**Kick-off: spindle servo motor for the compact drilling and tapping centre**

Our customer builds compact CNC drilling and tapping centres, hires them out to workshops and repairs them itself. It needs a flange-mounted brushless AC servo motor, with its position sensor built in, to turn the spindle directly through a clamping coupling. We plan 2,000 motors a year.

**Duty.** 14 N m continuously up to 4,000 rpm, 42 N m for seconds when a tap reverses, and 6,000 rpm top speed for light drilling. The motor must turn smoothly at tapping speed. The supply is a 200 V three-phase servo drive; tell the customer what current it must give. The coupling weighs 1.5 kg and may load the middle of the shaft end with 500 N sideways.

**Interfaces.**
- Flange to fit an IEC 60072 FF165 mounting: pilot 130 mm, four M10 bolts on a 165 mm circle, tightened from the motor's side.
- Shaft end plain, 24 mm in diameter and 45 mm long.
- The machine's cables end in MIL-DTL-5015 plugs, arrangement 24-11 for power and 20-29 for signals. Both arrive from the same side.
- The drive reads 2,048 lines, an index and commutation signals for the motor's poles at 5 V, and has an over-temperature input.

**Room.** The motor stands upright on the head, flange down. It has 400 mm behind the flange face. The head's pad is 180 mm square; the motor stays within it, except that the cable connections may reach 140 mm from the shaft's axis on one side.

**Mass.** 25 kg at most, so that one fitter can handle it with a simple hoist.

**Surroundings.** Air up to 40 °C, coolant splashes, protection IP44.

**Service.** Bearings should run 10,000 hours without attention. A fitter must be able to change the position sensor with the motor on the machine, and no repair of sensor or connections may need soldering inside the motor.

The designer's answer:

**What the spindle asks for**

The flange fixes more than it seems to. Four M10 bolts on a 165 mm circle must be tightened from behind, so their axes stand 82.5 mm from the shaft's axis and a key has to pass along the whole body. I make the body an octagon, 135 mm across flats and 152 mm across its chamfers. Its chamfers then lie 76 mm from the axis, and an 8 mm hexagon key, 4.6 mm from its centre to its corners, clears them by 1.9 mm. The screw heads sit in pockets cut into the front casting.

The other load cases are 14 N m held in 40 °C air, 42 N m for seconds, and 500 N across the shaft end.

**Iron as the outer wall**

The obvious layout is a round stack in an aluminium sleeve. The widest round body that the key passes with the same clearance is 152 mm, and a 6 mm sleeve in it leaves a stack 140 mm across. With slots reaching to a radius of 56 mm that is iron enough, but the sleeve's wall is too thin for the M8 bolts that hold the frame together, and in the stack their 14 mm tubes would take all the iron behind the slots. Heat would also have to cross one more joint. So the lamination stack is itself the wall, clamped between cast brackets by four M8 x 160 bolts. The bolts run through tubes in the corners, where the iron beside the tube holes narrows to 6.7 mm.

That neck decides the pole count. I count on 1.8 mWb a pole, a mean of 0.57 T over the pole's share of the bore. Half of it returns through the neck: 0.9 mWb / (6.7 x 100.8 mm) = 1.3 T. A four-pole rotor has twice the flux a pole and would need 2.7 T there, which the steel can't carry. I take eight poles. The price is 400 Hz at 6,000 rpm, so the stator is of 0.35 mm M270-35A, 288 sheets.

**Torque, current and volts**

Twenty-four slots hold twelve coils of eight turns, four in series a phase, so 32 turns. Torque per ampere is 3/√2 x 4 pole pairs x 32 x 1.8 mWb, 0.49 N m/A; I count on 0.48. That is 29 A for 14 N m and 87 A for 42 N m. Hot magnets raise this to an estimated 31 and 94 A, the figures to give for the drive. Six 1.06 mm wires in hand make 5.3 mm², so 5.5 A/mm² at the rating. The winding gives 29 V per 1,000 rpm, or 174 V at 6,000 rpm, under the 200 V supply.

Eight poles against 24 slots would cog every 15 degrees. I split the magnets into two rows and turn one by 7.5 degrees, half that period, so the rows largely cancel.

**Holding the rotor together**

Each of the sixteen NdFeB magnets weighs 39 g. At 6,000 rpm it pulls with 0.039 kg x 0.036 m x 628² = 550 N, or 0.44 MPa over its bond. A 0.3 mm glass band backs the bond up. Between band and stator bore 0.7 mm is left.

The core is 202 sheets of M400-50A. A tab on each sheet enters a keyway in the C45 shaft. At 42 N m the tabs carry about 2,500 N over 101 mm of length, some 11 MPa. A KM7 nut clamps the pack between two balance rings of stainless steel 303, which doesn't short the magnets' ends as plain steel would.

**Which bearing is fixed**

The shaft runs warmer than the frame and must be free to grow. I fix the front bearing, a 6206, because it stands next to the coupling, and let the rear one, a 6205, slide against a wave washer of 100 N.

The side load acts 45.5 mm ahead of the front bearing's middle, and the bearings stand 230.5 mm apart. The front one takes 500 x 276 / 230.5 = 600 N and the rear one 100 N. Upright, the front bearing also carries the rotor, the coupling and the washer's push, about 170 N along the shaft, which makes an equivalent load of about 710 N. Against a catalogue rating of about 19.5 kN its fatigue life at 6,000 rpm is over 50,000 hours, so grease sets the service life. Bending at the 24 mm shoulder is 11.3 N m, or 8 MPa, and 42 N m adds 15 MPa of shear. The shaft is sized by its seats, not by strength.

An aluminium seat opens by about 0.04 mm round a 62 mm ring when it warms by 60 K. At the front I accept that, because a steel retainer with three M5 screws clamps the outer ring endways: at about 5 kN a screw, friction holds some 1.5 kN against the 600 N. The rear ring has to slide and can't be clamped, so its holder is cast iron, which grows almost as the ring does.

**Keeping splashes out at 6,000 rpm**

A lip seal on the 28 mm neck would rub at 8.8 m/s and become a wearing part. I use a 0.2 mm gap with three grease-filled grooves. It faces down into the machine's head, but it won't hold back standing coolant.

**Sensor and cables that a fitter can unplug**

The sensor is a bought built-in encoder behind the rear bearing. Its taper is drawn into the shaft by a central screw, and its coupling spreads in a 65 mm seat of the bearing holder, so it can be set at any angle. Four screws free the cover over it, and its cable has a plug.

The phase leads run over a sheet-steel guard and up through an oval window into the terminal box, where they end in a latching plug that passes the window whole. Short tails join its socket to the power receptacle, and both receptacles are soldered on the bench. A switch on the winding opens at 150 °C and shares the same plug. The receptacles sit side by side in one wall of the box. Stacked, their flanges alone would take 83 mm of height; side by side, box and lid end 127 mm from the axis.

**How the pieces are made**

At 2,000 motors a year there are 576,000 stator sheets and 404,000 rotor sheets, which justify stamping dies. The front bracket, rear bracket and rear housing carry bearings, registers and bolts; they are gravity die cast in A356, which can be aged for strength, then turned and milled. Cover, box and lid are thin shells, pressure die cast in A380 with about 3 mm of wall. Shaft, retainer, holder, balance rings and tie tubes are turned. Gaskets and slot insulation are cut on steel-rule dies, which suit simple flat shapes at this volume.

The stator's end plates and the lead guard are cut by laser. Welding would pull the stator's end faces out of true, so both end plates are faced and bored afterwards on a mandrel in the stator's bore.

**Putting it together**

1. The stack is welded, wound, varnished and baked.
2. The rotor is built and balanced, then takes its retainer, both bearings and the front bracket.
3. Rotor and stator meet on rigid guides, against the magnets' pull. From here a collet on the shaft end keeps the rotor central.
4. Rear bracket and tie bolts follow, then the rear housing with the leads threaded through, then the bearing holder, which frees the collet.
5. Encoder, terminal box, plugs, cover and lid close the motor.

Changing the front bearing means the same guides and collet, and the rear one the collet, so either is a workshop job.

**Check against the brief**

- **14 N m to 4,000 rpm in 40 °C air:** to be tested. At the 31 A that hot magnets ask for I estimate 277 W of loss; at 0.31 K/W plus 19 K in the slots the winding reaches about 145 °C, only 5 K under its switch. This relies on the head as a heat sink. Such switches scatter by about 5 K, so nothing is left: before release the customer must say how warm the head gets, and the winding needs a better path for its heat.
- **42 N m for seconds:** to be tested, at up to 94 A. The shaft and the rotor's tabs carry it. The plugs' contacts are rated for about 45 A, so their makers must confirm the peak.
- **6,000 rpm:** to be tested. The magnets' bond allows it at 0.44 MPa, but back EMF leaves only 26 V for the drops in winding and drive, less with cold magnets; the voltage under load has to be worked out before release. Above 4,000 rpm iron loss limits 14 N m to about half the time.
- **Smooth tapping:** to be tested.
- **500 N on the shaft:** met, with 600 N at the front bearing, whose static rating is about 11 kN. Together with 42 N m the shaft sees 28 MPa, or 84 MPa where a notch triples it, and C45 bears about 250 MPa.
- **Flange, shaft end and cable plugs:** met, with a 130 mm pilot, four 10.5 mm holes on 165 mm, a 24 x 45 mm end, and arrangements 24-11 and 20-29 in one wall.
- **Sensor signals and over-temperature input:** met. The encoder gives 2,048 lines, an index and eight-pole commutation at 5 V, and the winding's switch serves the input.
- **Length behind the flange:** met, 354.5 mm of 400.
- **Pad and connection side:** missed. The receptacles reach 78 mm from the axis, of 90, and the lid's top 127 mm, of 140. The machine's own plugs stand out further and need room beside the pad, on a second side, where the brief allows none. Before release the terminal box must be turned a quarter, so that its receptacles face the flange and the plugs stay on the lid's side; this costs new cable windows in box and housing, and finger room between the plugs' rings and the frame, and the cables' bends above the pad, have to be worked out. The model still has the box unturned and lacks the new windows.
- **25 kg:** met by estimate, about 21 kg.
- **IP44:** to be tested, above all at the shaft gap.
- **10,000 hours:** to be tested. I estimate 13,000 hours for the rear bearing's grease.
- **Sensor change on the machine, no soldering inside:** met. The cover can lift 45 mm and has to pass 29 mm of encoder and plug; the cable's loop reaches 51 mm and must bend aside. The new encoder must be set to zero electrically.

Three weak spots remain. Four registers in a row may put the rear bearing an estimated 0.05 mm off the front one; that tilts the shaft by 0.7 minutes of arc, and such bearings bear at least 2. The leads' plug will see about 120 °C, and a maker's type for its 150 °C grade is still to be chosen. There is no brake, so without power the spindle coasts. A hand could then reach a turning tool, so before release the customer must confirm that the machine's door has a lock that opens only at standstill and stays shut when the power fails.

design.py (build123d, millimetres) builds the pieces and their assembly, and ends with product, the parts list, where each made piece names the folder of its shop programs. Its other words: bodies: what moves as one, the first standing still; joins: how the copies of a body hold; joints: a tree, each at 0 in the pose drawn; cables: drawn only; order: each copy with the way it comes from, and how far; show: about six seconds of the product at work; stands: false if it is held, hung or bolted down; mounted: what a wall, door or bench holds; part_of: the larger machine; yearly: how many are made in a year; spec: the ratings, loads, sizes and flows of such a product; drives: what moves each axis; tools: tool points with their payload. Part 1 of 2:

FILE: design.py
"""Flange-mounted brushless AC servo motor for spindle duty: 8 poles, 24 slots, 200 V, 14 N m, 6000 rpm."""

import functools
import math

from build123d import *


# Stations are measured along the shaft from the flange face. Round pieces have z along the shaft and y up.
BODY_FLATS = 135
BODY_CORNERS = 152  # across the chamfers
BODY_EDGE = 2
SEAM = 0.6
FRONT_LENGTH = 63
STATOR_LENGTH = 107
BRACKET_LENGTH = 49
HOUSING_LENGTH = 65
COVER_LENGTH = 68
BRACKET_AT = FRONT_LENGTH + STATOR_LENGTH
HOUSING_AT = BRACKET_AT + BRACKET_LENGTH

# Shop practice
CLEARANCE = {3: 3.4, 4: 4.5, 5: 5.5, 6: 6.6, 8: 9}
COUNTERBORE = {6: 11, 8: 13.5}
LEAD_IN = 0.5
SLIP = 0.03  # off the shaft of a located fit
STOCK = 1.5  # on gravity castings
SKIM = 0.5  # on die castings
CORE_DRAFT = 2
FACE_DRAFT = 3
WALL_DRAFT = 1
CAST_FILLET = 2

# Flange, IEC 60072 FF165
FLANGE = 144
FLANGE_DIAGONAL = 191
FLANGE_BLEND = 10
FLANGE_THICK = 12  # at the bolts' seats
SEAT_SUNK = 1
BOLT_CIRCLE = 165
BOLT_HOLE = 10.5
PILOT = 130
PILOT_BORE = 125
PILOT_HIGH = 3
AXIS_HEIGHT = FLANGE / 2

# Face inside the pilot
RECESS_FLOOR = 2
HUB = 65
HUB_PROUD = 2
PAD_WIDE = 24
PAD_INSIDE = 93
PAD_CIRCLE = 112
PAD_SEAT = 4
PAD_THREAD = 10
KIDNEY = (67, 91)  # inner and outer diameter
KIDNEY_SPAN = 76
KIDNEY_FLOOR = 6
RETAINER_CIRCLE = 77
RETAINER_ANGLE = 90

# Corner pockets of the front bracket
POCKET_WALL = 32
POCKET_FLOOR = 121
LUG = 4
SPOT_FACE = 50
SPOT_CIRCLE = 171.2
TIE_NUT = (13, 6.5)  # DIN 557 M8: across flats, high; the pocket's floor keeps it from turning

# Inside of the frame
FRAME_BORE = 114
WINDING_ROOM = (116, 7)  # turned beside the stack: diameter, depth in the front bracket
FRONT_WALL = 12  # station of its inner face and of the front bearing
BEARING_HUB = 74
CLIP_ROOM = 54
CLIP_FLOOR = 7
SHAFT_GAP = 0.2
LABYRINTH = (3, 1.5, 2.5, 31.5)  # grease grooves round the shaft's neck: count, wide, pitch, diameter
RIB = 4
RIB_TOP = 23
BOSS = 12
PAD_BOSS_TOP = 22
SPIGOT = 120
SPIGOT_FIT = SPIGOT - 0.02  # H7/h6, finished to gauges; the bolts draw a tight one home
SPIGOT_HIGH = 2.5
RECESS_DEEP = 3
RECESS_LEAD = 0.3
TIE_CIRCLE = 136
TIE_SEAT = 40
TIE_BOLT = 160
DOWEL = (4, 8)
DOWEL_AT = (26, 59)
FRONT_DOWEL_AT = (-DOWEL_AT[0], DOWEL_AT[1])  # the front end plate is the rear one turned over
HOUSING_DOWEL_AT = (26, -59)
DOWEL_DEEP = 5.5
DOWEL_SLIP = 4.1
HOUSING_SCREWS = (111, 69)
HOUSING_SEAT = 53
HOUSING_THREAD = 15
BULKHEAD = (30, 38)
BULKHEAD_BORE = 82
REAR_ROOM = 112
COVER_CIRCLE = 140
COVER_THREAD = 10

# Stator
SHEET = 0.35
SHEETS = 288
STACK = SHEETS * SHEET
PLATE = (STATOR_LENGTH - STACK) / 2  # faced to this once it is welded on
STACK_AT = FRONT_LENGTH + PLATE
STATOR_BORE = 80
SLOTS = 24
SLOT_PITCH = 360 / SLOTS
TOOTH = 5.5
SLOT_MOUTH = 2.4
SLOT_TOP = 41
SLOT_BOTTOM = 56
TIE_BAR = 14
TIE_HOLE = 14.1
TIE_SPIGOT = (12, 2.5)  # it stands in the end plate, whose hole leaves room for the bead
TIE_SPIGOT_HOLE = 12.1
WELD_SLIT = 1.5
LINER = 0.25
LINER_CUFF = 4
LINER_EDGE = SLOT_TOP + 0.4  # it runs up under the teeth's tips
WEDGE = (0.35, 4, 0.4)  # a U inside the liner, which it laps by 3.6: sheet, leg, inner radius
COILS = SLOTS // 2
COIL_SPAN = 3 * SLOT_PITCH
INNER_LAYER = (42.4, 48)
OUTER_LAYER = (48.6, 54)
END_TURN = (5, 10, 23, 29)  # from the stack: straight, parted into layers, crossed, knuckle
LEG_SPREAD = (6.5, 10.5)  # half angles at the root and at the knuckle
PROTECTOR = (6, 16, 4)

# Rotor
POLES = 8
CORE = 68
CORE_SHEET = 0.5
CORE_SHEETS = 202
CORE_LENGTH = CORE_SHEETS * CORE_SHEET
CORE_AT = FRONT_LENGTH + (STATOR_LENGTH - CORE_LENGTH) / 2
CORE_RIB = (1, 1.5)
CORE_TAB = (2.5, 6)
MAGNET_CROWN = 5
MAGNET_EDGE = 1.6
MAGNET_SPAN = 42
MAGNET_LENGTH = 50  # each row lies against its balance ring, and the gap between the rows takes up the pack's scatter
ROW_OFFSET = 7.5  # half a cogging period
ROTOR = CORE + 2 * MAGNET_CROWN
BAND = 0.3
RING_THICK = 6
RING_HOLES = (12, 9, 60)  # count, diameter, circle
CORE_NUT = dict(thread=35, pitch=1.5, outside=52, face=44, high=8, slot=(5, 2))  # DIN 981 KM7

# Bearings (bore, outside, width)
FRONT_BEARING = (30, 62, 16)
REAR_BEARING = (25, 52, 15)
FRONT_CLIP = dict(groove=28.6, thick=1.5, lug=5, back=3.5, hole=2, gap=4.2)  # DIN 471
CLIP_PLAY = 0.1
WAVE_WASHER = (43.5, 51.6, 0.6, 2.4)  # bore, outside, sheet, working height
WAVE_BITE = 0.2  # it is 3.9 high when free, and is drawn this far into each face
RETAINER = (88, 8)  # its flange
RETAINER_PILOT = (FRONT_BEARING[1] + 0.05, 2)  # over the outer ring
RETAINER_RELIEF = (53, 1.5)
RETAINER_SLEEVE = 50
RETAINER_GAP = 0.4  # round the shaft
RETAINER_FLOAT = 1  # until it meets the balance ring, so it never leaves its pilot
FRONT_SHOULDER = FRONT_WALL + FRONT_BEARING[2]
RETAINER_AT = FRONT_SHOULDER - RETAINER_PILOT[1]
HUB_END = RETAINER_AT - 0.3  # the retainer stands off the hub, so it clamps the outer ring
GUIDE_PIN = (4, 26)  # it clocks the retainer, and enters the hub before the bearing does
GUIDE_SEAT = GUIDE_PIN[0] - 0.02  # P7 in the retainer: only the press holds the m6 pin
GUIDE_HOLE = (4.2, 18.5, 6)  # diameter, depth, lead-in
GUIDE_ANGLE = RETAINER_ANGLE + 180
HOLDER = (104, 7)
HOLDER_SPIGOT = 4
HOLDER_HUB = (64, 14)
HOLDER_COLLAR = (73, 11)  # round the encoder's coupling
HOLDER_CIRCLE = 94
HOLDER_AT = HOUSING_AT + BULKHEAD[1]
REAR_BEARING_AT = HOLDER_AT - HOLDER_HUB[1]
HOLDER_FLOOR = REAR_BEARING[2] + WAVE_WASHER[3] - HOLDER_HUB[1]

# Shaft: a plain 24 mm end for a clamping coupling
SHAFT_END = (24, 45)
SHAFT_TIP = -PILOT_HIGH - SHAFT_END[1]
SHAFT_NECK = 28
COLLAR = 42
CORE_SEAT = 36
SHAFT_BACK = HOLDER_AT + HOLDER[1]
TAPER = (9.25, 10, 11.5)  # the encoder's taper 1:10: diameter at the mouth, ratio, depth
TAPER_THREAD = 11  # M5
CENTRE_HOLE = 4
RING_AT = CORE_AT - RING_THICK
NUT_AT = CORE_AT + CORE_LENGTH + RING_THICK
SEAT_END = NUT_AT - 1.5  # the ring overhangs it, so the nut clamps the core
THREAD_RELIEF = (32.7, 3)
THREAD_END = NUT_AT + CORE_NUT["high"] + 2
SHAFT_STEPS = [  # diameter, and the station where it ends
    (SHAFT_END[0], -PILOT_HIGH),
    (SHAFT_NECK, CLIP_FLOOR + 0.5),
    (FRONT_BEARING[0] + 0.01, FRONT_SHOULDER),  # k5
    (36, FRONT_SHOULDER + 2),
    (COLLAR, RING_AT),
    (CORE_SEAT, SEAT_END),
    (CORE_NUT["thread"], THREAD_END),
    (31, REAR_BEARING_AT),
    (REAR_BEARING[0] + 0.01, REAR_BEARING_AT + REAR_BEARING[2] + 1),  # k5
    (20, SHAFT_BACK),
]
KEYWAY = (3, 6.05)  # deep, wide
HOLDER_BORE = 21

# Lead guard
GUARD_SHEET = 1
GUARD_BEND = 1
GUARD_SHELF = (44, 38, 34)  # wide, long, above the axis; the leads' plug passes over it and turns up into the window
GUARD_FOOT = (28, 53)  # wide, top above the axis
GUARD_NECK = 7
GUARD_CORNER = 3
GUARD_SCREWS = (18, 48.5)

# Built-in encoder of size 56, from the shaft's rear end
ENCODER = (56, 1.5, 42)  # diameter, from, to
ENCODER_SEAT = 65  # H8, for its expanding coupling
COUPLING = (8.5, 2, 1)  # its ring: long, thick, slit
COUPLING_SCREW = (4.5, 2)  # head, key
ENCODER_SHAFT = (14, 10, 30)  # diameter, length of the taper, seat of the centre screw
PLUG = (12, 5, 12)
PLUG_Y = 17
PLUG_SUNK = 5
LATCH = (4, 0.4, 1.5)  # on each plug: wide, high, long

# Encoder cover
COVER = 132
COVER_FLANGE = 6
COVER_WALL = 3
COVER_ROUND = 5
COVER_BOSS = 9.5
SHOULDER = (35, 15.5)  # under the box: from this height, this long
COVER_GASKET = (3, 2.5)  # free, squeezed
GASKET_STOP = 7  # cast on round each screw
COVER_AT = HOUSING_AT + HOUSING_LENGTH + COVER_GASKET[1]

# Terminal box and lid: z up, x along the shaft
GASKET = (2, 1.35)  # sponge: free, and squeezed until the box's feet and the lid's corners bear
FOOT = 8
FOOT_HOLE = FOOT + 0.4
FOOT_SUNK = 0.8  # in bare seats of the housing, which locate the box and bond it to earth
FOOT_LONG = GASKET[1] + FOOT_SUNK
SCREW_SEAT = (9, 0.4)  # spot faces in the floor
LID_STOP = 1.5  # the lid's corners bear from this far inside their screws
BOX_AT = 256
BOX_BASE = BODY_FLATS / 2 + GASKET[1]
BOX = (92, 103, 48)
BOX_WALL = 3
BOX_CORNER = (4, 9)  # outside, inside
BOX_PANEL = (57, 1)
RIM = (97, 108, 3)
EAR = 11
POST = 8.4
LID_SCREWS = (90, 98)
LID_THREAD = 12
LID_AT = BOX_BASE + BOX[2] + GASKET[1]
LID_HIGH = 8.5
LID_EAR = 4.5
LID_WALL = 2.5
CROWN_FOOT = (92, 100, 12)
CROWN_TOP = (85, 88, 9)
LID_RIBS = (42, 56, 2)  # apart along and across, thick
PLUG_WALL = 56
PLUG_PAD = (-40, 45)
PLUG_HEIGHT = 22.5
BOX_SCREWS = [(x, y) for x in (-30, 20) for y in (-26, 26)]
BOX_THREAD = 10
BOX_GASKET = (-41, 28, 76)  # from, to, wide
POWER_WAY = dict(at=(-21, 0), hole=23, bore=19, flange=26, window=22, oval=14)  # each lead's plug passes its way whole
SIGNAL_WAY = dict(at=(13, 10), hole=18, bore=14, flange=22, window=16, oval=0)
GROMMET_LIP = 1.2
EARTH_AT = (27, 34)
EARTH_BOSS = (9, 13)
BOSS_THREAD = 9  # M4

# Plug and socket of the winding's leads: two rows of three poles, one of them a key
POLE = (7.9, 24.6, 8)  # pitch, long, engaged
SOCKET_AT = (18, -16, 20.5)  # the middle of its lower edge, toward the receptacle
SOCKET_EAR = (9, 3)  # wide, thick
SOCKET_POST = 8
SOCKET_HOLES = [(side * (3 * POLE[0] + SOCKET_EAR[0]) / 2, SOCKET_EAR[0] / 2) for side in (-1, 1)]
SOCKET_POSTS = [(SOCKET_AT[0] + x, SOCKET_AT[1] + y) for x, y in SOCKET_HOLES]
POLE_PLACES = [(POLE[0] * (k % 3 - 1), POLE[0] * (k // 3 + 0.5)) for k in range(5)]  # U, V, W and the thermal switch

# Box receptacles, MIL-DTL-5015 shells 20 and 24; pins as (diameter, x, y)
SHELL_FLANGE = 3.2
SHELL_BACK = 13
SHELL_CUPS = 20
SHELL_GASKET = (1, 0.8)
SIGNAL = dict(x=-19.5, flange=38.1, holes=29.4, screw_hole=3.1, thread=31.75, mouth=27, long=17.5, back=28.6, cutout=29.5,
              pins=[(1.6, 0, 0)] + [(1.6, r * math.sin(math.tau * k / n), r * math.cos(math.tau * k / n)) for r, n in ((4.8, 5), (9.2, 11)) for k in range(n)])
POWER = dict(x=22.5, flange=44.5, holes=34.9, screw_hole=3.7, thread=38.1, mouth=33.3, long=18, back=34.9, cutout=36,
             pins=[(3.6, 9 * k, 0) for k in (-1, 0, 1)] + [(2.4, 6.2 * k, y) for y in (7.5, -7.5) for k in (-1, 0, 1)])

UP = (Align.CENTER, Align.CENTER, Align.MIN)
ALONG = (Align.CENTER, Align.MIN, Align.MIN)


def slope(degrees):
    return math.tan(math.radians(degrees))


def polar(radius, degrees):
    return radius * math.cos(math.radians(degrees)), radius * math.sin(math.radians(degrees))


def on_circle(diameter, count, first=45):
    return [polar(diameter / 2, first + 360 * k / count) for k in range(count)]


def on_corners(length, width):
    return [(i * length / 2, j * width / 2) for i, j in ((1, 1), (-1, 1), (-1, -1), (1, -1))]


def polygon(points, plane=Plane.XY):
    """A face through points (u, v) or (u, v, corner radius)."""
    with BuildSketch(plane) as face:
        Polygon(*[p[:2] for p in points], align=None)
        for u, v, radius in (p for p in points if len(p) > 2):
            fillet(face.vertices().sort_by_distance((u, v, 0))[0], radius)
    return face.sketch


def half_section(points):
    """The face that a round piece is revolved from, through points (diameter, z) or (diameter, z, corner radius)."""
    return polygon([(p[0] / 2, *p[1:]) for p in points], Plane.XZ)


def body_corners(inset=0):
    flat = BODY_FLATS / 2 - inset
    half = (BODY_CORNERS / 2 - inset) * math.sqrt(2) - flat
    return [(flat, half), (half, flat), (-half, flat), (-flat, half), (-flat, -half), (-half, -flat), (half, -flat), (flat, -half)]


def body_outline(z=0, inset=0):
    with BuildSketch(Plane.XY.offset(z)) as outline:
        Polygon(*body_corners(inset), align=None)
        fillet(outline.vertices(), BODY_EDGE)
    return outline.sketch


def holes(places, diameter, start, end, plane=Plane.XY):
    """Drilled or tapped holes from z = start to z = end."""
    with BuildPart() as drills:
        with BuildSketch(plane.offset(min(start, end))):
            with Locations(*places):
                Circle(diameter / 2)
        extrude(amount=abs(end - start))
    return drills.part


PITCH = {3: 0.5, 4: 0.7, 5: 0.8, 6: 1, 8: 1.25}


def tap_drill(thread):
    return math.ceil(round(10 * (thread - PITCH[thread]), 3)) / 10


def drilled_depth(thread, depth):
    return depth + 2 * PITCH[thread]


def tapped(places, thread, start, depth, plane=Plane.XY):
    """Blind tapped holes from z = start; a negative depth runs toward -z."""
    way = math.copysign(1, depth)
    floor = start + way * drilled_depth(thread, abs(depth))
    return holes(places, thread, start, start + depth, plane) + holes(places, tap_drill(thread), start, floor, plane)


def way_outline(way, across, z=0):
    """A cable way's circle or oval, about the origin."""
    with BuildSketch(Plane.XY.offset(z)) as outline:
        if way["oval"]:
            SlotOverall(across + way["oval"], across, rotation=90)
        else:
            Circle(across / 2)
    return outline.sketch


def spigot_stock(z, way):
    """What a spigot's casting has round the frame's bore."""
    outside = SPIGOT + 2 * STOCK
    return half_section([(0, z), (outside + 1, z), (outside, z + way * (SPIGOT_HIGH + STOCK)), (0, z + way * (SPIGOT_HIGH + STOCK))])


def spigot_cut(z, way):
    """What the lathe takes to leave a spigot on the face at z."""
    top, fit = z + way * SPIGOT_HIGH, SPIGOT_FIT
    return half_section([(2 * BODY_FLATS, z), (fit, z), (fit, top - way * LEAD_IN), (fit - 2 * LEAD_IN, top), (0, top), (0, top + way * 5), (2 * BODY_FLATS, top + way * 5)])


def seam_cut(z, way):
    """The chamfer that marks a joint of the frame; way points out of the piece."""
    with BuildPart() as cut:
        with Locations((0, 0, z - way * SEAM / 2)):
            Box(2 * BODY_FLATS, 2 * BODY_FLATS, SEAM)
        extrude(body_outline(z - way * SEAM), amount=way * SEAM, taper=45, mode=Mode.SUBTRACT)
    return cut.part


# ---------------------------------------------------------------- frame

GUIDE_AT = polar(RETAINER_CIRCLE / 2, GUIDE_ANGLE)
GROOVES_AT = [CLIP_FLOOR - LABYRINTH[2] * (k + 1) for k in range(LABYRINTH[0])]
WINDING_RELIEF = [(WINDING_ROOM[0], FRONT_LENGTH + SPIGOT_HIGH + 0.5), (WINDING_ROOM[0], FRONT_LENGTH - WINDING_ROOM[1]), (WINDING_ROOM[0] - 4, FRONT_LENGTH - WINDING_ROOM[1] - 2)]


def flange_outline(z=0):
    with BuildSketch(Plane.XY.offset(z)) as flange:
        Rectangle(FLANGE, FLANGE)
        Circle(FLANGE_DIAGONAL / 2, mode=Mode.INTERSECT)
        fillet(flange.vertices(), FLANGE_BLEND)
    return flange.sketch


@functools.cache
def front_bracket_casting():
    back, lug, rim = FLANGE_THICK + SEAT_SUNK, FRONT_LENGTH - LUG - SKIM, FLANGE_DIAGONAL + 2
    hub_end = HUB_END + STOCK
    with BuildPart() as casting:
        extrude(flange_outline(-STOCK), amount=2 * FLANGE_THICK)
        revolve(half_section([(0, -STOCK), (rim, -STOCK), (rim, back), (0, back + rim / 2 * slope(CORE_DRAFT))]), Axis.Z, mode=Mode.INTERSECT)
        with BuildSketch(Plane.XY.offset(FLANGE_THICK)) as neck:  # the body between its four pockets
            Rectangle(BODY_FLATS, 2 * POCKET_WALL)
            Rectangle(2 * POCKET_WALL, BODY_FLATS)
            Circle(POCKET_FLOOR / 2)
            fillet(neck.vertices(), BODY_EDGE - 0.5)
        extrude(amount=FRONT_LENGTH - FLANGE_THICK)
        with BuildPart(mode=Mode.ADD):  # lugs for the tie bolts
            extrude(body_outline(FRONT_LENGTH + STOCK), amount=-3 * LUG)
            revolve(half_section([(0, 0), (BODY_CORNERS + 20, 0), (BODY_CORNERS + 20, lug), (0, lug - (BODY_CORNERS / 2 + 10) * slope(CORE_DRAFT))]), Axis.Z, mode=Mode.SUBTRACT)
        revolve(spigot_stock(FRONT_LENGTH, 1), Axis.Z)
        revolve(half_section([(0, 0), (PILOT + 2 * STOCK + 1, 0), (PILOT + 2 * STOCK, -PILOT_HIGH - STOCK), (0, -PILOT_HIGH - STOCK)]), Axis.Z)

        # recess inside the pilot, with its hub, four pads and three screw pockets
        lean = 2 * slope(FACE_DRAFT)
        revolve(half_section([(0, -10), (PILOT_BORE + 7 * lean, -10), (PILOT_BORE - (PILOT_HIGH + RECESS_FLOOR) * lean, RECESS_FLOOR, CAST_FILLET),
                              (HUB + (HUB_PROUD + RECESS_FLOOR) * lean, RECESS_FLOOR), (HUB, -HUB_PROUD, 0.8), (0, -HUB_PROUD)]), Axis.Z, mode=Mode.SUBTRACT)
        with BuildSketch(Plane.XY.offset(RECESS_FLOOR)) as pads:
            Rectangle(PILOT + 10, PAD_WIDE, rotation=45)
            Rectangle(PILOT + 10, PAD_WIDE, rotation=-45)
            Circle(PILOT / 2 - 1, mode=Mode.INTERSECT)
            Circle(PAD_INSIDE / 2, mode=Mode.SUBTRACT)
            fillet(pads.vertices().filter_by(lambda v: math.hypot(v.X, v.Y) < PAD_CIRCLE / 2), CAST_FILLET)
        extrude(amount=-RECESS_FLOOR - HUB_PROUD, taper=FACE_DRAFT)
        with BuildSketch(Plane.XY.offset(RECESS_FLOOR)) as kidneys:
            with PolarLocations(0, 3, RETAINER_ANGLE):
                Polygon((0, 0), polar(PILOT, -KIDNEY_SPAN / 2), polar(PILOT, KIDNEY_SPAN / 2), align=None)
            Circle(KIDNEY[1] / 2, mode=Mode.INTERSECT)
            Circle(KIDNEY[0] / 2, mode=Mode.SUBTRACT)
            fillet(kidneys.vertices(), 2 * CAST_FILLET)
        extrude(amount=KIDNEY_FLOOR - RECESS_FLOOR, taper=FACE_DRAFT, mode=Mode.SUBTRACT)

        # room for the end turns, bearing hub, ribs and bosses
        lean, top = 2 * slope(CORE_DRAFT), FRONT_LENGTH + 10
        seat, room, neck_hole = FRONT_BEARING[1] - 2 * STOCK, CLIP_ROOM - 2 * STOCK, SHAFT_NECK - 2 * STOCK
        revolve(half_section([(0, top), (FRAME_BORE + 10 * lean, top), (FRAME_BORE - (FRONT_LENGTH - FRONT_WALL) * lean, FRONT_WALL, CAST_FILLET),
                              (BEARING_HUB + 2, FRONT_WALL, CAST_FILLET), (BEARING_HUB, hub_end), (seat, hub_end), (seat - 1.2, FRONT_WALL + STOCK, 1),
                              (room, FRONT_WALL + STOCK), (room - 0.6, CLIP_FLOOR + STOCK, 1), (neck_hole, CLIP_FLOOR + STOCK), (neck_hole - 1, -PILOT_HIGH), (0, -PILOT_HIGH)]),
                Axis.Z, mode=Mode.SUBTRACT)
        with BuildSketch(Plane.XY.offset(FRONT_WALL)):
            with Locations(*on_circle(RETAINER_CIRCLE, 3, RETAINER_ANGLE), GUIDE_AT):
                Circle(BOSS / 2)
        extrude(amount=hub_end - FRONT_WALL, taper=CORE_DRAFT)
        with BuildSketch(Plane.XY.offset(FRONT_WALL)):
            with PolarLocations((BEARING_HUB + FRAME_BORE) / 4, 6, RETAINER_ANGLE):
                Rectangle((FRAME_BORE - BEARING_HUB) / 2 + 2, RIB + 1)
        extrude(amount=RIB_TOP - FRONT_WALL, taper=CORE_DRAFT)
        with BuildSketch(Plane.XY.offset(FRONT_WALL)):
            with Locations(*on_circle(PAD_CIRCLE, 4)):
                Circle(BOSS / 2)
            Circle(POCKET_FLOOR / 2 - 1, mode=Mode.INTERSECT)
        extrude(amount=PAD_BOSS_TOP - FRONT_WALL, taper=CORE_DRAFT)
    return casting.part


def make_front_bracket():
    seat, neck = FRONT_BEARING[1], SHAFT_NECK + 2 * SHAFT_GAP
    with BuildPart() as bracket:
        add(front_bracket_casting())
        revolve(half_section([(2 * FLANGE, 0), (PILOT, 0), (PILOT, LEAD_IN - PILOT_HIGH), (PILOT - 2 * LEAD_IN, -PILOT_HIGH), (0, -PILOT_HIGH), (0, -10), (2 * FLANGE, -10)]), Axis.Z, mode=Mode.SUBTRACT)
        revolve(spigot_cut(FRONT_LENGTH, 1), Axis.Z, mode=Mode.SUBTRACT)
        revolve(half_section([(0, -PILOT_HIGH), (neck, -PILOT_HIGH), (neck, CLIP_FLOOR), (CLIP_ROOM, CLIP_FLOOR), (CLIP_ROOM, FRONT_WALL), (seat, FRONT_WALL),
                              (seat, HUB_END - LEAD_IN), (seat + 2 * LEAD_IN, HUB_END), (PAD_INSIDE, HUB_END), (PAD_INSIDE, HUB_END + 5), (0, HUB_END + 5)]), Axis.Z, mode=Mode.SUBTRACT)
        revolve(half_section([(0, WINDING_RELIEF[0][1]), *WINDING_RELIEF, (0, WINDING_RELIEF[-1][1])]), Axis.Z, mode=Mode.SUBTRACT)
        for z in GROOVES_AT:
            add(holes([(0, 0)], LABYRINTH[3], z, z + LABYRINTH[1]), mode=Mode.SUBTRACT)
        with Locations((*GUIDE_AT, HUB_END)):
            CounterSinkHole(GUIDE_HOLE[0] / 2, GUIDE_HOLE[2] / 2, GUIDE_HOLE[1], 90)
        add(holes(on_circle(SPOT_CIRCLE, 4), SPOT_FACE, FLANGE_THICK, FRONT_LENGTH - LUG), mode=Mode.SUBTRACT)  # seats for the mounting bolts and tie nuts
        add(holes(on_circle(BOLT_CIRCLE, 4), BOLT_HOLE, 0, FLANGE_THICK), mode=Mode.SUBTRACT)
        add(holes(on_circle(TIE_CIRCLE, 4), CLEARANCE[8], FRONT_LENGTH - LUG, FRONT_LENGTH), mode=Mode.SUBTRACT)
        add(holes(on_circle(RETAINER_CIRCLE, 3, RETAINER_ANGLE), CLEARANCE[5], KIDNEY_FLOOR, HUB_END), mode=Mode.SUBTRACT)
        add(holes(on_circle(PAD_CIRCLE, 4), COUNTERBORE[6], -HUB_PROUD, PAD_SEAT), mode=Mode.SUBTRACT)
        add(tapped(on_circle(PAD_CIRCLE, 4), 6, PAD_SEAT, PAD_THREAD), mode=Mode.SUBTRACT)  # blanked off
        add(holes([FRONT_DOWEL_AT], DOWEL[0], FRONT_LENGTH, FRONT_LENGTH - DOWEL_DEEP), mode=Mode.SUBTRACT)
    return bracket.part


@functools.cache
def rear_bracket_casting():
    lean, waist = 2 * slope(CORE_DRAFT), BRACKET_LENGTH / 2
    with BuildPart() as casting:
        extrude(body_outline(-STOCK), amount=BRACKET_LENGTH + 2 * STOCK)
        revolve(spigot_stock(0, -1), Axis.Z)
        revolve(half_section([(0, -10), (FRAME_BORE + 10 * lean, -10), (FRAME_BORE - waist * lean, waist), (FRAME_BORE + 10 * lean, BRACKET_LENGTH + 10), (0, BRACKET_LENGTH + 10)]), Axis.Z, mode=Mode.SUBTRACT)
    return casting.part


def make_rear_bracket():
    end, floor = BRACKET_LENGTH, BRACKET_LENGTH - RECESS_DEEP
    with BuildPart() as bracket:
        add(rear_bracket_casting())
        revolve(spigot_cut(0, -1), Axis.Z, mode=Mode.SUBTRACT)
        revolve(half_section([(0, floor), (SPIGOT, floor), (SPIGOT, end - RECESS_LEAD), (SPIGOT + 2 * RECESS_LEAD, end), (2 * BODY_FLATS, end), (2 * BODY_FLATS, end + 5), (0, end + 5)]), Axis.Z, mode=Mode.SUBTRACT)
        add(holes([(0, 0)], WINDING_ROOM[0], -SPIGOT_HIGH, floor), mode=Mode.SUBTRACT)
        add(seam_cut(end, 1), mode=Mode.SUBTRACT)
        add(holes(on_circle(TIE_CIRCLE, 4), CLEARANCE[8], 0, end), mode=Mode.SUBTRACT)
        add(holes(on_circle(TIE_CIRCLE, 4), COUNTERBORE[8], TIE_SEAT, end), mode=Mode.SUBTRACT)
        add(tapped(on_corners(*HOUSING_SCREWS), 6, end, -HOUSING_THREAD), mode=Mode.SUBTRACT)
        add(holes([DOWEL_AT], DOWEL[0], 0, DOWEL_DEEP), mode=Mode.SUBTRACT)
        add(holes([HOUSING_DOWEL_AT], DOWEL[0], end, end - DOWEL_DEEP), mode=Mode.SUBTRACT)
    return bracket.part


HOUSING_TOP = Plane(origin=(0, BODY_FLATS / 2, BOX_AT - HOUSING_AT), x_dir=(0, 0, 1), z_dir=(0, 1, 0))  # as the box lies on it
WINDOW_DEEP = 22
GUARD_HOLES = [(side * GUARD_SCREWS[0] / 2, GUARD_SCREWS[1]) for side in (-1, 1)]


@functools.cache
def rear_housing_casting():
    lean, end = 2 * slope(CORE_DRAFT), HOUSING_LENGTH + 10
    opening, room, back = BULKHEAD_BORE - 2 * STOCK, REAR_ROOM - 2 * STOCK, BULKHEAD[1] + STOCK
    with BuildPart() as casting:
        extrude(body_outline(-STOCK), amount=HOUSING_LENGTH + 2 * STOCK)
        revolve(spigot_stock(0, -1), Axis.Z)
        revolve(half_section([(0, -10), (FRAME_BORE + 10 * lean, -10), (FRAME_BORE - BULKHEAD[0] * lean, BULKHEAD[0], 1.5), (opening - 1, BULKHEAD[0]), (opening, back),
                              (room - (end - back) * lean, back, CAST_FILLET), (room, end), (0, end)]), Axis.Z, mode=Mode.SUBTRACT)
    return casting.part


def make_rear_housing():
    end, back = HOUSING_LENGTH, BULKHEAD[1]
    with BuildPart() as housing:
        add(rear_housing_casting())
        revolve(spigot_cut(0, -1), Axis.Z, mode=Mode.SUBTRACT)
        revolve(half_section([(0, BULKHEAD[0] - 1), (BULKHEAD_BORE, BULKHEAD[0] - 1), (BULKHEAD_BORE, back - LEAD_IN), (BULKHEAD_BORE + 2 * LEAD_IN, back), (REAR_ROOM, back),
                              (REAR_ROOM, end - LEAD_IN), (REAR_ROOM + 2 * LEAD_IN, end), (2 * BODY_FLATS, end), (2 * BODY_FLATS, end + 5), (0, end + 5)]), Axis.Z, mode=Mode.SUBTRACT)
        add(seam_cut(end, 1), mode=Mode.SUBTRACT)
        add(holes(on_corners(*HOUSING_SCREWS), CLEARANCE[6], 0, end), mode=Mode.SUBTRACT)
        add(holes(on_corners(*HOUSING_SCREWS), COUNTERBORE[6], HOUSING_SEAT, end), mode=Mode.SUBTRACT)
        add(holes(on_circle(HOLDER_CIRCLE, 4), 5, *BULKHEAD), mode=Mode.SUBTRACT)
        add(holes(GUARD_HOLES, 4, *BULKHEAD), mode=Mode.SUBTRACT)
        add(tapped(on_circle(COVER_CIRCLE, 4), 4, end, -COVER_THREAD), mode=Mode.SUBTRACT)
        add(holes([HOUSING_DOWEL_AT], DOWEL_SLIP, 0, DOWEL_DEEP), mode=Mode.SUBTRACT)
        add(tapped(BOX_SCREWS, 4, 0, -BOX_THREAD, HOUSING_TOP), mode=Mode.SUBTRACT)
        add(holes(BOX_SCREWS, FOOT_HOLE, 0, -FOOT_SUNK, HOUSING_TOP), mode=Mode.SUBTRACT)
        for way in (POWER_WAY, SIGNAL_WAY):  # phase leads rise before the bulkhead, the encoder cable behind it
            extrude(HOUSING_TOP * Pos(*way["at"]) * way_outline(way, way["window"]), amount=-WINDOW_DEEP, mode=Mode.SUBTRACT)
    return housing.part


def cover_room():
    """What the die's core forms: the bore, pockets in the shoulder and leads for its two screws."""
    bore, ceiling, deep = COVER - 2 * COVER_WALL + 0.6, COVER_LENGTH - COVER_WALL, SHOULDER[1] - COVER_WALL + SKIM
    screws = on_circle(COVER_CIRCLE, 4)[:2]
    with BuildPart() as room:
        with BuildSketch(Plane.XY.offset(-SKIM)) as pocket:
            Polygon(*body_corners(COVER_WALL), align=None)
            split(bisect_by=Plane.XZ.offset(-SHOULDER[0] - COVER_WALL - 1), keep=Keep.BOTTOM)
            with Locations(*screws):
                Circle(COVER_BOSS / 2, mode=Mode.SUBTRACT)
            fillet(pocket.vertices(), 1.5)
        extrude(amount=deep, taper=FACE_DRAFT)
        with BuildSketch(Plane.XY.offset(-SKIM - COVER_GASKET[1])):
            with Locations(*screws):
                Circle(CLEARANCE[4] / 2 - 0.05)
        extrude(amount=deep + COVER_GASKET[1], taper=FACE_DRAFT)
        revolve(half_section([(0, -SKIM), (bore, -SKIM), (bore - 2 * ceiling * slope(CORE_DRAFT - 0.5), ceiling, COVER_ROUND - COVER_WALL), (0, ceiling)]), Axis.Z)
    return room.part


@functools.cache
def encoder_cover_casting():
    with BuildPart() as casting:
        extrude(body_outline(-SKIM), amount=SHOULDER[1] + SKIM, taper=CORE_DRAFT - 0.5)
        with BuildSketch(Plane.YZ):  # below the shoulder only the flange is left
            rise = SHOULDER[1] - COVER_FLANGE + 1
            Polygon((-BODY_FLATS, COVER_FLANGE), (SHOULDER[0], COVER_FLANGE), (SHOULDER[0] + rise * slope(FACE_DRAFT), SHOULDER[1] + 1), (-BODY_FLATS, SHOULDER[1] + 1), align=None)
        extrude(amount=BODY_FLATS, both=True, mode=Mode.SUBTRACT)
        revolve(half_section([(0, 0), (COVER, 0), (COVER - 2 * COVER_LENGTH * slope(WALL_DRAFT), COVER_LENGTH, COVER_ROUND), (0, COVER_LENGTH)]), Axis.Z)
        with BuildSketch(Plane.XY.offset(-SKIM)):
            with Locations(*on_circle(COVER_CIRCLE, 4)):
                Circle(GASKET_STOP / 2 + SKIM)
        extrude(amount=-COVER_GASKET[1], taper=FACE_DRAFT)
        add(cover_room(), mode=Mode.SUBTRACT)
    return casting.part


def make_encoder_cover():
    with BuildPart() as cover:
        add(encoder_cover_casting())
        split(bisect_by=Plane.XY, keep=Keep.TOP)
        with BuildSketch():  # the screws draw down on these stops
            with Locations(*on_circle(COVER_CIRCLE, 4)):
                Circle(GASKET_STOP / 2)
        extrude(amount=-COVER_GASKET[1])
        add(holes(on_circle(COVER_CIRCLE, 4), CLEARANCE[4], -COVER_GASKET[1], SHOULDER[1]), mode=Mode.SUBTRACT)
    return cover.part


def make_cover_gasket():
    with BuildPart() as gasket:
        extrude(body_outline(), amount=COVER_GASKET[0])
        add(holes([(0, 0)], COVER - 2 * COVER_WALL, 0, COVER_GASKET[0]), mode=Mode.SUBTRACT)
        add(holes(on_circle(COVER_CIRCLE, 4), GASKET_STOP + 0.4, 0, COVER_GASKET[0]), mode=Mode.SUBTRACT)
    return gasket.part


# ---------------------------------------------------------------- terminal box

PLUG_FACE = Plane(origin=(0, -PLUG_WALL, PLUG_HEIGHT), x_dir=(1, 0, 0), z_dir=(0, -1, 0))
BOX_ROOM = (BOX[0] - 2 * BOX_WALL, BOX[1] - 2 * BOX_WALL, BOX_CORNER[1])
SHELL_HOLE_DEEP = 13


def shell_screws(shell):
    return [(shell["x"] + x, y) for x, y in on_corners(shell["holes"], shell["holes"])]


def rim_outline(z=0):
    with BuildSketch(Plane.XY.offset(z)) as outline:
        RectangleRounded(*RIM[:2], EAR / 2)
        with Locations(*on_corners(*LID_SCREWS)):
            Circle(EAR / 2)
    return outline.sketch


def inside_screws(inset, z):
    """A square on its corner, whose sides pass this far inside the lid's screws."""
    side = sum(LID_SCREWS) / math.sqrt(2) - 2 * inset
    with BuildSketch(Plane.XY.offset(z)) as square:
        Rectangle(side, side, rotation=45)
    return square.sketch


def rounded(size, z):
    with BuildSketch(Plane.XY.offset(z)) as outline:
        RectangleRounded(*size)
    return outline.sketch


def box_room():
    """What the die's core forms."""
    with BuildPart() as room:
        extrude(rounded(BOX_ROOM, BOX[2] + SKIM), amount=BOX_WALL - BOX[2] - SKIM, taper=CORE_DRAFT - 0.5)
        fillet(room.edges().group_by(Axis.Z)[0], 1)
    return room.part


def shell_cores():
    """The two cores on the die's slide."""
    with BuildPart() as cores:
        with BuildSketch(PLUG_FACE):
            for shell in (SIGNAL, POWER):
                with Locations((shell["x"], 0)):
                    Circle(shell["cutout"] / 2 - SKIM / 2)
        extrude(amount=-SHELL_HOLE_DEEP, taper=CORE_DRAFT)
    return cores.part


@functools.cache
def terminal_box_casting():
    under = BOX[2] - RIM[2]
    lean = under * slope(WALL_DRAFT)
    with BuildPart() as casting:
        extrude(rounded((*BOX[:2], BOX_CORNER[0]), under), amount=-under, taper=WALL_DRAFT)
        for side in (-1, 1):  # sunk panels, front and back
            x, y = BOX[0] / 2 - BOX_PANEL[1], BOX_PANEL[0] / 2
            loft([polygon([(side * (x - k), y + k), (side * BOX[0], y + k), (side * BOX[0], -y - k), (side * (x - k), -y - k)], Plane.XY.offset(z)) for z, k in ((0, lean), (under, 0))],
                 ruled=True, mode=Mode.SUBTRACT)
        with BuildSketch(Plane.XY.offset(under)):
            with Locations(*on_corners(*LID_SCREWS)):
                Circle(POST / 2)
        extrude(amount=-under, taper=WALL_DRAFT)
        with BuildSketch(Plane.XZ.offset(PLUG_WALL)):  # raised pad for the receptacles
            Polygon((PLUG_PAD[0] + lean, 0), (PLUG_PAD[1] - lean, 0), (PLUG_PAD[1], under), (PLUG_PAD[0], under), align=None)
        extrude(amount=BOX_ROOM[1] / 2 - PLUG_WALL)
        extrude(rim_outline(under), amount=RIM[2] + SKIM, taper=-CORE_DRAFT)
        add(box_room(), mode=Mode.SUBTRACT)
        add(shell_cores(), mode=Mode.SUBTRACT)
        for places, across, top in (([EARTH_AT], EARTH_BOSS[0], EARTH_BOSS[1] + SKIM), (SOCKET_POSTS, SOCKET_POST, SOCKET_AT[2])):  # earth boss and the socket's posts
            with BuildSketch(Plane.XY.offset(top)):
                with Locations(*places):
                    Circle(across / 2)
            extrude(amount=BOX_WALL - top, taper=-CORE_DRAFT)
        with BuildSketch():
            with Locations(*BOX_SCREWS):
                Circle(FOOT / 2)
        extrude(amount=-FOOT_LONG - SKIM, taper=FACE_DRAFT)
    return casting.part


def make_terminal_box():
    with BuildPart() as box:
        add(terminal_box_casting())
        split(bisect_by=Plane.XY.offset(BOX[2]), keep=Keep.BOTTOM)
        add(tapped(on_corners(*LID_SCREWS), 4, BOX[2], -LID_THREAD), mode=Mode.SUBTRACT)
        split(bisect_by=Plane.XY.offset(-FOOT_LONG), keep=Keep.TOP)
        add(holes(BOX_SCREWS, CLEARANCE[4], -FOOT_LONG, BOX_WALL), mode=Mode.SUBTRACT)
        add(holes(BOX_SCREWS, SCREW_SEAT[0], BOX_WALL - SCREW_SEAT[1], BOX_WALL), mode=Mode.SUBTRACT)
        add(holes([EARTH_AT], EARTH_BOSS[0] + 1, EARTH_BOSS[1], EARTH_BOSS[1] + SKIM), mode=Mode.SUBTRACT)  # the earth terminal's bare seat
        add(tapped([EARTH_AT], 4, EARTH_BOSS[1], -BOSS_THREAD), mode=Mode.SUBTRACT)
        add(tapped(SOCKET_POSTS, 4, SOCKET_AT[2], -BOSS_THREAD), mode=Mode.SUBTRACT)
        for way in (POWER_WAY, SIGNAL_WAY):
            extrude(Pos(*way["at"]) * way_outline(way, way["hole"]), amount=BOX_WALL, mode=Mode.SUBTRACT)
        for shell in (SIGNAL, POWER):
            add(holes([(shell["x"], 0)], shell["cutout"], 0, -SHELL_HOLE_DEEP, PLUG_FACE), mode=Mode.SUBTRACT)
        add(holes(shell_screws(SIGNAL) + shell_screws(POWER), 3, 0, -SHELL_HOLE_DEEP, PLUG_FACE), mode=Mode.SUBTRACT)
    return box.part


@functools.cache
def box_lid_casting():
    ceiling = (CROWN_TOP[0] - 2 * LID_WALL, CROWN_TOP[1] - 2 * LID_WALL, CROWN_TOP[2] - 1)
    with BuildPart() as casting:
        extrude(rim_outline(-SKIM), amount=-GASKET[1])
        extrude(inside_screws(LID_STOP, -SKIM), amount=-GASKET[1], mode=Mode.SUBTRACT)
        extrude(rim_outline(-SKIM), amount=RIM[2] + SKIM, taper=CORE_DRAFT)
        loft([rounded(CROWN_FOOT, RIM[2]), rounded(CROWN_TOP, LID_HIGH)], ruled=True)
        with BuildSketch(Plane.XY.offset(RIM[2])):
            with Locations(*on_corners(*LID_SCREWS)):
                Circle(EAR / 2 - 0.5)
        extrude(amount=LID_EAR - RIM[2], taper=3 * FACE_DRAFT)
        foot, top = LID_RIBS[2] + 0.8, LID_RIBS[2]
        for side in (-1, 1):  # two ribs on each slope of the crown
            x, y = side * LID_RIBS[0] / 2, side * LID_RIBS[1] / 2
            loft([Pos(x, 0) * rounded((foot, RIM[1] - 2, 0.5), RIM[2]), Pos(x, 0) * rounded((top, CROWN_TOP[1] + 2.5, 0.5), LID_HIGH - 0.5)], ruled=True)
            loft([Pos(0, y) * rounded((RIM[0] - 1, foot, 0.5), RIM[2]), Pos(0, y) * rounded((CROWN_TOP[0] + 2.5, top, 0.5), LID_HIGH - 0.5)], ruled=True)
        loft([rounded(BOX_ROOM, -SKIM), rounded(ceiling, LID_HIGH - LID_WALL)], ruled=True, mode=Mode.SUBTRACT)
    return casting.part


def make_box_lid():
    with BuildPart() as lid:
        add(box_lid_casting())
        split(bisect_by=Plane.XY.offset(-GASKET[1]), keep=Keep.TOP)
        extrude(inside_screws(LID_STOP, 0), amount=-GASKET[1], mode=Mode.SUBTRACT)
        add(holes(on_corners(*LID_SCREWS), CLEARANCE[4], -GASKET[1], LID_HIGH), mode=Mode.SUBTRACT)
    return lid.part


def make_lid_gasket():
    with BuildPart() as gasket:
        extrude(rim_outline(), amount=GASKET[0])
        extrude(rounded(BOX_ROOM, 0), amount=GASKET[0], mode=Mode.SUBTRACT)
        extrude(inside_screws(CLEARANCE[4] / 2, 0), amount=GASKET[0], mode=Mode.INTERSECT)
    return gasket.part


def make_box_gasket():
    start, end, wide = BOX_GASKET
    with BuildPart() as gasket:
        with BuildSketch():
            with Locations(((start + end) / 2, 0)):
                RectangleRounded(end - start, wide, BOX_CORNER[0])
            with Locations(*BOX_SCREWS):
                Circle(FOOT_HOLE / 2, mode=Mode.SUBTRACT)
            for way in (POWER_WAY, SIGNAL_WAY):
                add(Pos(*way["at"]) * way_outline(way, way["flange"] + 1), mode=Mode.SUBTRACT)
        extrude(amount=GASKET[0])
    return gasket.part


# ---------------------------------------------------------------- stator

def slot_half_width(x, inset=0):
    """The teeth have parallel sides."""
    return x * slope(SLOT_PITCH / 2) - (TOOTH / 2 + inset) / math.cos(math.radians(SLOT_PITCH / 2))


SLOT_LEAN = math.sin(math.radians(SLOT_PITCH / 2))
SLOT_ROUND = (SLOT_BOTTOM * SLOT_LEAN - TOOTH / 2) / (1 + SLOT_LEAN)  # its bottom is one arc from tooth to tooth


def slot_shoulder(inset=0):
    """Where a slot's side runs into its round bottom."""
    x = SLOT_BOTTOM - SLOT_ROUND - (SLOT_ROUND - inset) * SLOT_LEAN
    return x, slot_half_width(x, inset)


def slot_channel(start, inset=0):
    """One slot along +x, from x = start to its bottom."""
    (x, y), half = slot_shoulder(inset), slot_half_width(start, inset)
    with BuildSketch() as channel:
        with BuildLine():
            Polyline((x, y), (start, half), (start, -half), (x, -y))
            ThreePointArc((x, -y), (SLOT_BOTTOM - inset, 0), (x, y))
        make_face()
    return channel.sketch


def slot_outline():
    with BuildSketch() as slot:
        add(slot_channel(SLOT_TOP))
        fillet(slot.vertices().group_by(Axis.X)[0], LINER_EDGE - SLOT_TOP)
        with Locations((STATOR_BORE / 2, 0)):
            Rectangle(2 * (SLOT_TOP + 1 - STATOR_BORE / 2), SLOT_MOUTH)
    return slot.sketch


def make_stator_lamination():
    with BuildPart() as lamination:
        with BuildSketch():
            add(body_outline())
            Circle(STATOR_BORE / 2, mode=Mode.SUBTRACT)
            slot = slot_outline()
            with PolarLocations(0, SLOTS, SLOT_PITCH / 2):
                add(slot, mode=Mode.SUBTRACT)
            with PolarLocations(TIE_CIRCLE / 2, 4, 45):  # the tie bars are welded in through the slits
                Circle(TIE_HOLE / 2, mode=Mode.SUBTRACT)
                Rectangle(TIE_BAR, WELD_SLIT, align=(Align.MIN, Align.CENTER), mode=Mode.SUBTRACT)
        extrude(amount=SHEET)
    return lamination.part


def make_end_plate():
    """Its joint face, at z = PLATE, and its register are machined true to the stator's bore once the stack is welded."""
    with BuildPart() as plate:
        extrude(body_outline(), amount=PLATE)
        revolve(half_section([(0, 0), (SPIGOT, 0), (SPIGOT, PLATE - RECESS_LEAD), (SPIGOT + 2 * RECESS_LEAD, PLATE), (0, PLATE)]), Axis.Z, mode=Mode.SUBTRACT)
        with Locations(*on_circle(TIE_CIRCLE, 4)):
            Hole(TIE_SPIGOT_HOLE / 2)
        with Locations(DOWEL_AT):
            Hole(DOWEL_SLIP / 2)
    return plate.part


def tie_bar_end():
    """Points (diameter, z) from the spigot's end to the shoulder at z = 0."""
    (spigot, long), c = TIE_SPIGOT, LEAD_IN
    return [(spigot - c, -long), (spigot, c / 2 - long), (spigot, 0), (TIE_BAR - 2 * c, 0), (TIE_BAR, c)]


def make_tie_bar():
    """A tube for the tie bolt; its shoulders set the stack's length."""
    end = [(CLEARANCE[8], -TIE_SPIGOT[1]), *tie_bar_end()]
    with BuildPart() as bar:
        revolve(half_section(end + [(d, STACK - z) for d, z in end[::-1]]), Axis.Z)
    return bar.part


LINER_LENGTH = STACK + 2 * LINER_CUFF


def make_slot_liner():
    with BuildPart() as liner:
        extrude(slot_channel(LINER_EDGE), amount=LINER_LENGTH)
        extrude(slot_channel(SLOT_TOP, LINER), amount=LINER_LENGTH, mode=Mode.SUBTRACT)
    return liner.part


WEDGE_HEEL = (SLOT_TOP, slot_half_width(SLOT_TOP, LINER))


def make_slot_wedge():
    t, leg, radius = WEDGE
    tip = [a + b for a, b in zip(WEDGE_HEEL, polar(leg, SLOT_PITCH / 2))]
    half = [(*WEDGE_HEEL, radius + t), tuple(tip), tuple(a + b for a, b in zip(tip, polar(t, SLOT_PITCH / 2 - 90))), (SLOT_TOP + t, slot_half_width(SLOT_TOP + t, LINER + t), radius)]
    with BuildPart() as wedge:
        extrude(polygon(half + [(x, -y, *r) for x, y, *r in half[::-1]]), amount=LINER_LENGTH, dir=(0, 0, 1))
    return wedge.part


SEPARATOR = (WEDGE[0], END_TURN[2] - END_TURN[1])  # thick, wide


def make_phase_separator():
    """A strip between the end turns' two layers, where the phases cross."""
    with BuildPart() as strip:
        Cylinder(INNER_LAYER[1] + SEPARATOR[0], SEPARATOR[1], align=UP)
        Hole(INNER_LAYER[1])
    return strip.part


def bundle(z, angle, inner, outer):
    """A section of a coil's bundle, turned to angle: each edge is (middle x, corner x, corner y)."""
    with BuildSketch(Plane.XY.offset(z).rotated((0, 0, angle))) as section:
        with BuildLine():
            ThreePointArc((inner[1], inner[2]), (inner[0], 0), (inner[1], -inner[2]))
            Line((inner[1], -inner[2]), (outer[1], -outer[2]))
            ThreePointArc((outer[1], -outer[2]), (outer[0], 0), (outer[1], outer[2]))
            Line((outer[1], outer[2]), (inner[1], inner[2]))
        make_face()
    return section.sketch


def make_coil():
    """One lap coil of 8 turns, 6 x 1.06 mm in hand; its wires are drawn as one bundle."""
    straight, parted, crossed, tip = END_TURN
    top = SLOT_TOP + WEDGE[0] + 0.1
    in_slot = (top + 0.1, top, slot_half_width(top, LINER + WEDGE[0] + 0.25)), (SLOT_BOTTOM - LINER, *slot_shoulder(LINER))
    with BuildPart() as coil:
        for side, layer in ((-1, OUTER_LAYER), (1, INNER_LAYER)):
            rows = [(straight, side * COIL_SPAN / 2, *in_slot)]
            for k in range(4):
                spread = LEG_SPREAD[0] + (LEG_SPREAD[1] - LEG_SPREAD[0]) * min(k, 1)
                rows.append((parted + (crossed - parted) * k / 3, side * COIL_SPAN / 2 * (1 - k / 3), *[(r, *polar(r, spread)) for r in layer]))
            loft([bundle(-e, *row) for e, *row in rows[::-1]] + [bundle(STACK + e, *row) for e, *row in rows], ruled=True)
        edges = [(r, *polar(r, LEG_SPREAD[1] + 0.5)) for r in (INNER_LAYER[0] - 0.2, OUTER_LAYER[1] + 0.2)]
        extrude(bundle(-crossed, 0, *edges), amount=crossed - tip)
        extrude(bundle(STACK + crossed, 0, *edges), amount=tip - crossed)
        ends = coil.edges().group_by(Axis.Z)
        fillet(ends[0] + ends[-1], 2)
    return coil.part


def make_thermal_switch():
    with BuildPart() as switch:
        Box(*PROTECTOR, align=UP)
        fillet(switch.edges().filter_by(Axis.Y), 1)
    return switch.part

def make_lead_guard():
    """Its foot lies on the bulkhead at z = 0, its shelf runs forward under the phase leads."""
    wide, long, low = GUARD_SHELF
    t, top = GUARD_SHEET, GUARD_FOOT[1]
    with BuildPart() as guard:
        extrude(polygon([(top, 0), (low, 0, GUARD_BEND + t), (low, -long), (low + t, -long), (low + t, -t, GUARD_BEND), (top, -t)], Plane.YZ), amount=wide / 2, both=True)
        half = GUARD_FOOT[0] / 2
        plan = [(half, 1), (half, -GUARD_NECK, 1), (wide / 2, -GUARD_NECK, GUARD_CORNER), (wide / 2, -long, GUARD_CORNER)]
        extrude(polygon(plan + [(-x, *p) for x, *p in plan[::-1]], Plane.XZ), amount=top + 1, both=True, mode=Mode.INTERSECT)
        fillet(guard.edges().filter_by(Axis.Z).group_by(Axis.Y)[-1], GUARD_CORNER)
        add(holes(GUARD_HOLES, CLEARANCE[4], -t, 0), mode=Mode.SUBTRACT)
    return guard.part


# ---------------------------------------------------------------- rotor and bearings

def shaft_outline():
    """Points (diameter, station) from the tip to the rear end; every outer corner has a lead-in."""
    points, start = [], SHAFT_TIP
    sizes = [0] + [d for d, _ in SHAFT_STEPS] + [0]
    for (d, end), before, after in zip(SHAFT_STEPS, sizes, sizes[2:]):
        lead, tail = (2 * LEAD_IN if wide else LEAD_IN for wide in (not before, end == THREAD_END))
        points += [(d - 2 * lead, start), (d, start + lead)] if d > before else [(d, start)]
        points += [(d, end - tail), (d - 2 * tail, end)] if d > after else [(d, end)]
        start = end
    return list(dict.fromkeys(points))


def clip_groove(clip, face):
    """A circlip's groove ahead of the bearing face at z = face."""
    start = face - clip["thick"] - CLIP_PLAY
    return half_section([(clip["groove"], start), (2 * clip["groove"], start), (2 * clip["groove"], face), (clip["groove"], face)])


def taper(depth):
    """The encoder's taper as (diameter, z), this far inside the shaft's rear end."""
    return TAPER[0] - depth / TAPER[1], SHAFT_BACK - depth


TAPER_BORE = [(TAPER[0] + 2 * LEAD_IN, SHAFT_BACK), taper(2 * LEAD_IN), taper(TAPER[2])]


def make_shaft():
    floor = SHAFT_BACK - TAPER[2]
    with BuildPart() as shaft:
        revolve(half_section([(0, SHAFT_TIP + CENTRE_HOLE / 2 / slope(30)), (CENTRE_HOLE, SHAFT_TIP), *shaft_outline(), *TAPER_BORE, (0, floor)]), Axis.Z)
        revolve(clip_groove(FRONT_CLIP, FRONT_WALL), Axis.Z, mode=Mode.SUBTRACT)
        relief, relief_end = THREAD_RELIEF[0], SEAT_END + THREAD_RELIEF[1]
        revolve(half_section([(relief, SEAT_END), (COLLAR, SEAT_END), (COLLAR, relief_end), (relief, relief_end)]), Axis.Z, mode=Mode.SUBTRACT)
        with BuildSketch(Plane.YZ.offset(CORE_SEAT / 2 - KEYWAY[0])):  # keyway for the laminations' tabs
            with Locations((0, (CORE_AT + THREAD_END) / 2)):
                SlotCenterToCenter(THREAD_END - CORE_AT, KEYWAY[1], rotation=90)
        extrude(amount=KEYWAY[0], mode=Mode.SUBTRACT)
        add(tapped([(0, 0)], 5, floor, -TAPER_THREAD), mode=Mode.SUBTRACT)
    return shaft.part


def make_rotor_lamination():
    """The ribs stand half the rows' offset from the tab, so the second row is the same sheet turned over."""
    bore = CORE_SEAT + SLIP
    with BuildPart() as lamination:
        with BuildSketch():
            Circle(CORE / 2)
            with PolarLocations(CORE / 2, POLES, ROW_OFFSET / 2):
                Rectangle(2 * CORE_RIB[0], CORE_RIB[1])
            Circle(bore / 2, mode=Mode.SUBTRACT)
            with Locations((bore / 2, 0)):
                Rectangle(2 * CORE_TAB[0], CORE_TAB[1])
        extrude(amount=CORE_SHEET)
    return lamination.part


def make_magnet():
    """Thick in the middle and thin at its edges, for a sine-shaped field."""
    seat, edge, half = CORE / 2, CORE / 2 + MAGNET_EDGE, MAGNET_SPAN / 2
    with BuildPart() as magnet:
        with BuildSketch():
            with BuildLine():
                ThreePointArc(polar(seat, half), (seat, 0), polar(seat, -half))
                Line(polar(seat, -half), polar(edge, -half))
                ThreePointArc(polar(edge, -half), (ROTOR / 2, 0), polar(edge, half))
                Line(polar(edge, half), polar(seat, half))
            make_face()
        extrude(amount=MAGNET_LENGTH)
    return magnet.part


def make_ring(bore, outside, high):
    with BuildPart() as ring:
        Cylinder(outside / 2, high, align=UP)
        Hole(bore / 2)
    return ring.part


RING_BORE = CORE_SEAT + SLIP  # clamped and bonded: stainless steel would grow out of a shrink fit
RING_OUTSIDE = ROTOR - 0.1  # room for the band's resin


def make_balance_ring():
    count, hole, circle = RING_HOLES
    with BuildPart() as ring:
        add(make_ring(RING_BORE, RING_OUTSIDE, RING_THICK))
        chamfer(ring.edges().filter_by(GeomType.CIRCLE), LEAD_IN)
        with Locations(*on_circle(circle, count, 0)):  # they take the balancing putty
            Hole(hole / 2)
    return ring.part


RETAINER_LENGTH = RING_AT - RETAINER_FLOAT - RETAINER_AT
RETAINER_BORE = COLLAR + 2 * RETAINER_GAP
RETAINER_INSIDE = [(RETAINER_PILOT[0] + 2 * RECESS_LEAD, 0), (RETAINER_PILOT[0], RECESS_LEAD), RETAINER_PILOT, (RETAINER_RELIEF[0], RETAINER_PILOT[1]),
                   (RETAINER_RELIEF[0], RETAINER_PILOT[1] + RETAINER_RELIEF[1]), (RETAINER_BORE, RETAINER_PILOT[1] + RETAINER_RELIEF[1]), (RETAINER_BORE, RETAINER_LENGTH)]


def make_bearing_retainer():
    """It rides on the bearing's outer ring. Its sleeve still stands out of the front bracket, to be gripped and turned, when its pin enters the hub."""
    (flange, thick), sleeve, long, c = RETAINER, RETAINER_SLEEVE, RETAINER_LENGTH, LEAD_IN
    with BuildPart() as retainer:
        revolve(half_section([*RETAINER_INSIDE, (sleeve - 2 * c, long), (sleeve, long - c), (sleeve, thick), (flange - 2 * c, thick), (flange, thick - c), (flange, c), (flange - 2 * c, 0)]), Axis.Z)
        add(holes(on_circle(RETAINER_CIRCLE, 3, RETAINER_ANGLE), 5, 0, thick), mode=Mode.SUBTRACT)
        add(holes([GUIDE_AT], GUIDE_SEAT, 0, thick), mode=Mode.SUBTRACT)
    return retainer.part


HOLDER_SEAT = REAR_BEARING[1] + 0.02  # the outer ring slides as the shaft warms
HOLDER_LEAD_IN = 1.2
HOLDER_SPIGOT_FIT = BULKHEAD_BORE - 0.02  # H7/h6
HOLDER_TOP = HOLDER[1] + HOLDER_COLLAR[1]


def make_bearing_holder():
    (flange, thick), (hub, long), collar, top, c = HOLDER, HOLDER_HUB, HOLDER_COLLAR[0], HOLDER_TOP, LEAD_IN
    with BuildPart() as holder:
        revolve(half_section([(HOLDER_BORE, thick), (ENCODER_SEAT, thick), (ENCODER_SEAT, top - c), (ENCODER_SEAT + 2 * c, top), (collar - 2 * c, top), (collar, top - c), (collar, thick),
                              (flange - 2 * c, thick), (flange, thick - c), (flange, 0), (HOLDER_SPIGOT_FIT, 0), (HOLDER_SPIGOT_FIT, c - HOLDER_SPIGOT),
                              (HOLDER_SPIGOT_FIT - 2 * c, -HOLDER_SPIGOT), (hub, -HOLDER_SPIGOT), (hub, c - long), (hub - 2 * c, -long), (HOLDER_SEAT + 2 * HOLDER_LEAD_IN, -long),
                              (HOLDER_SEAT, HOLDER_LEAD_IN - long), (HOLDER_SEAT, HOLDER_FLOOR), (HOLDER_BORE, HOLDER_FLOOR)]), Axis.Z)
        add(holes(on_circle(HOLDER_CIRCLE, 4), CLEARANCE[5], 0, thick), mode=Mode.SUBTRACT)
    return holder.part


# ---------------------------------------------------------------- bought parts

def make_cap_screw(d, length):
    """ISO 4762"""
    head, high, key = {4: (7, 4, 3), 5: (8.5, 5, 4), 6: (10, 6, 5), 8: (13, 8, 6)}[d]
    tip = min(0.12 * d, 0.6)
    with BuildPart() as screw:
        revolve(half_section([(0, -length), (d - 2 * tip, -length), (d, tip - length), (d, 0), (head, 0), (head, 0.9 * high), (head - 0.18 * high, high), (0, high)]), Axis.Z)
        with BuildSketch(Plane.XY.offset(high)):
            RegularPolygon(key / 2, 6, major_radius=False)
        extrude(amount=-0.55 * high, mode=Mode.SUBTRACT)
    return screw.part
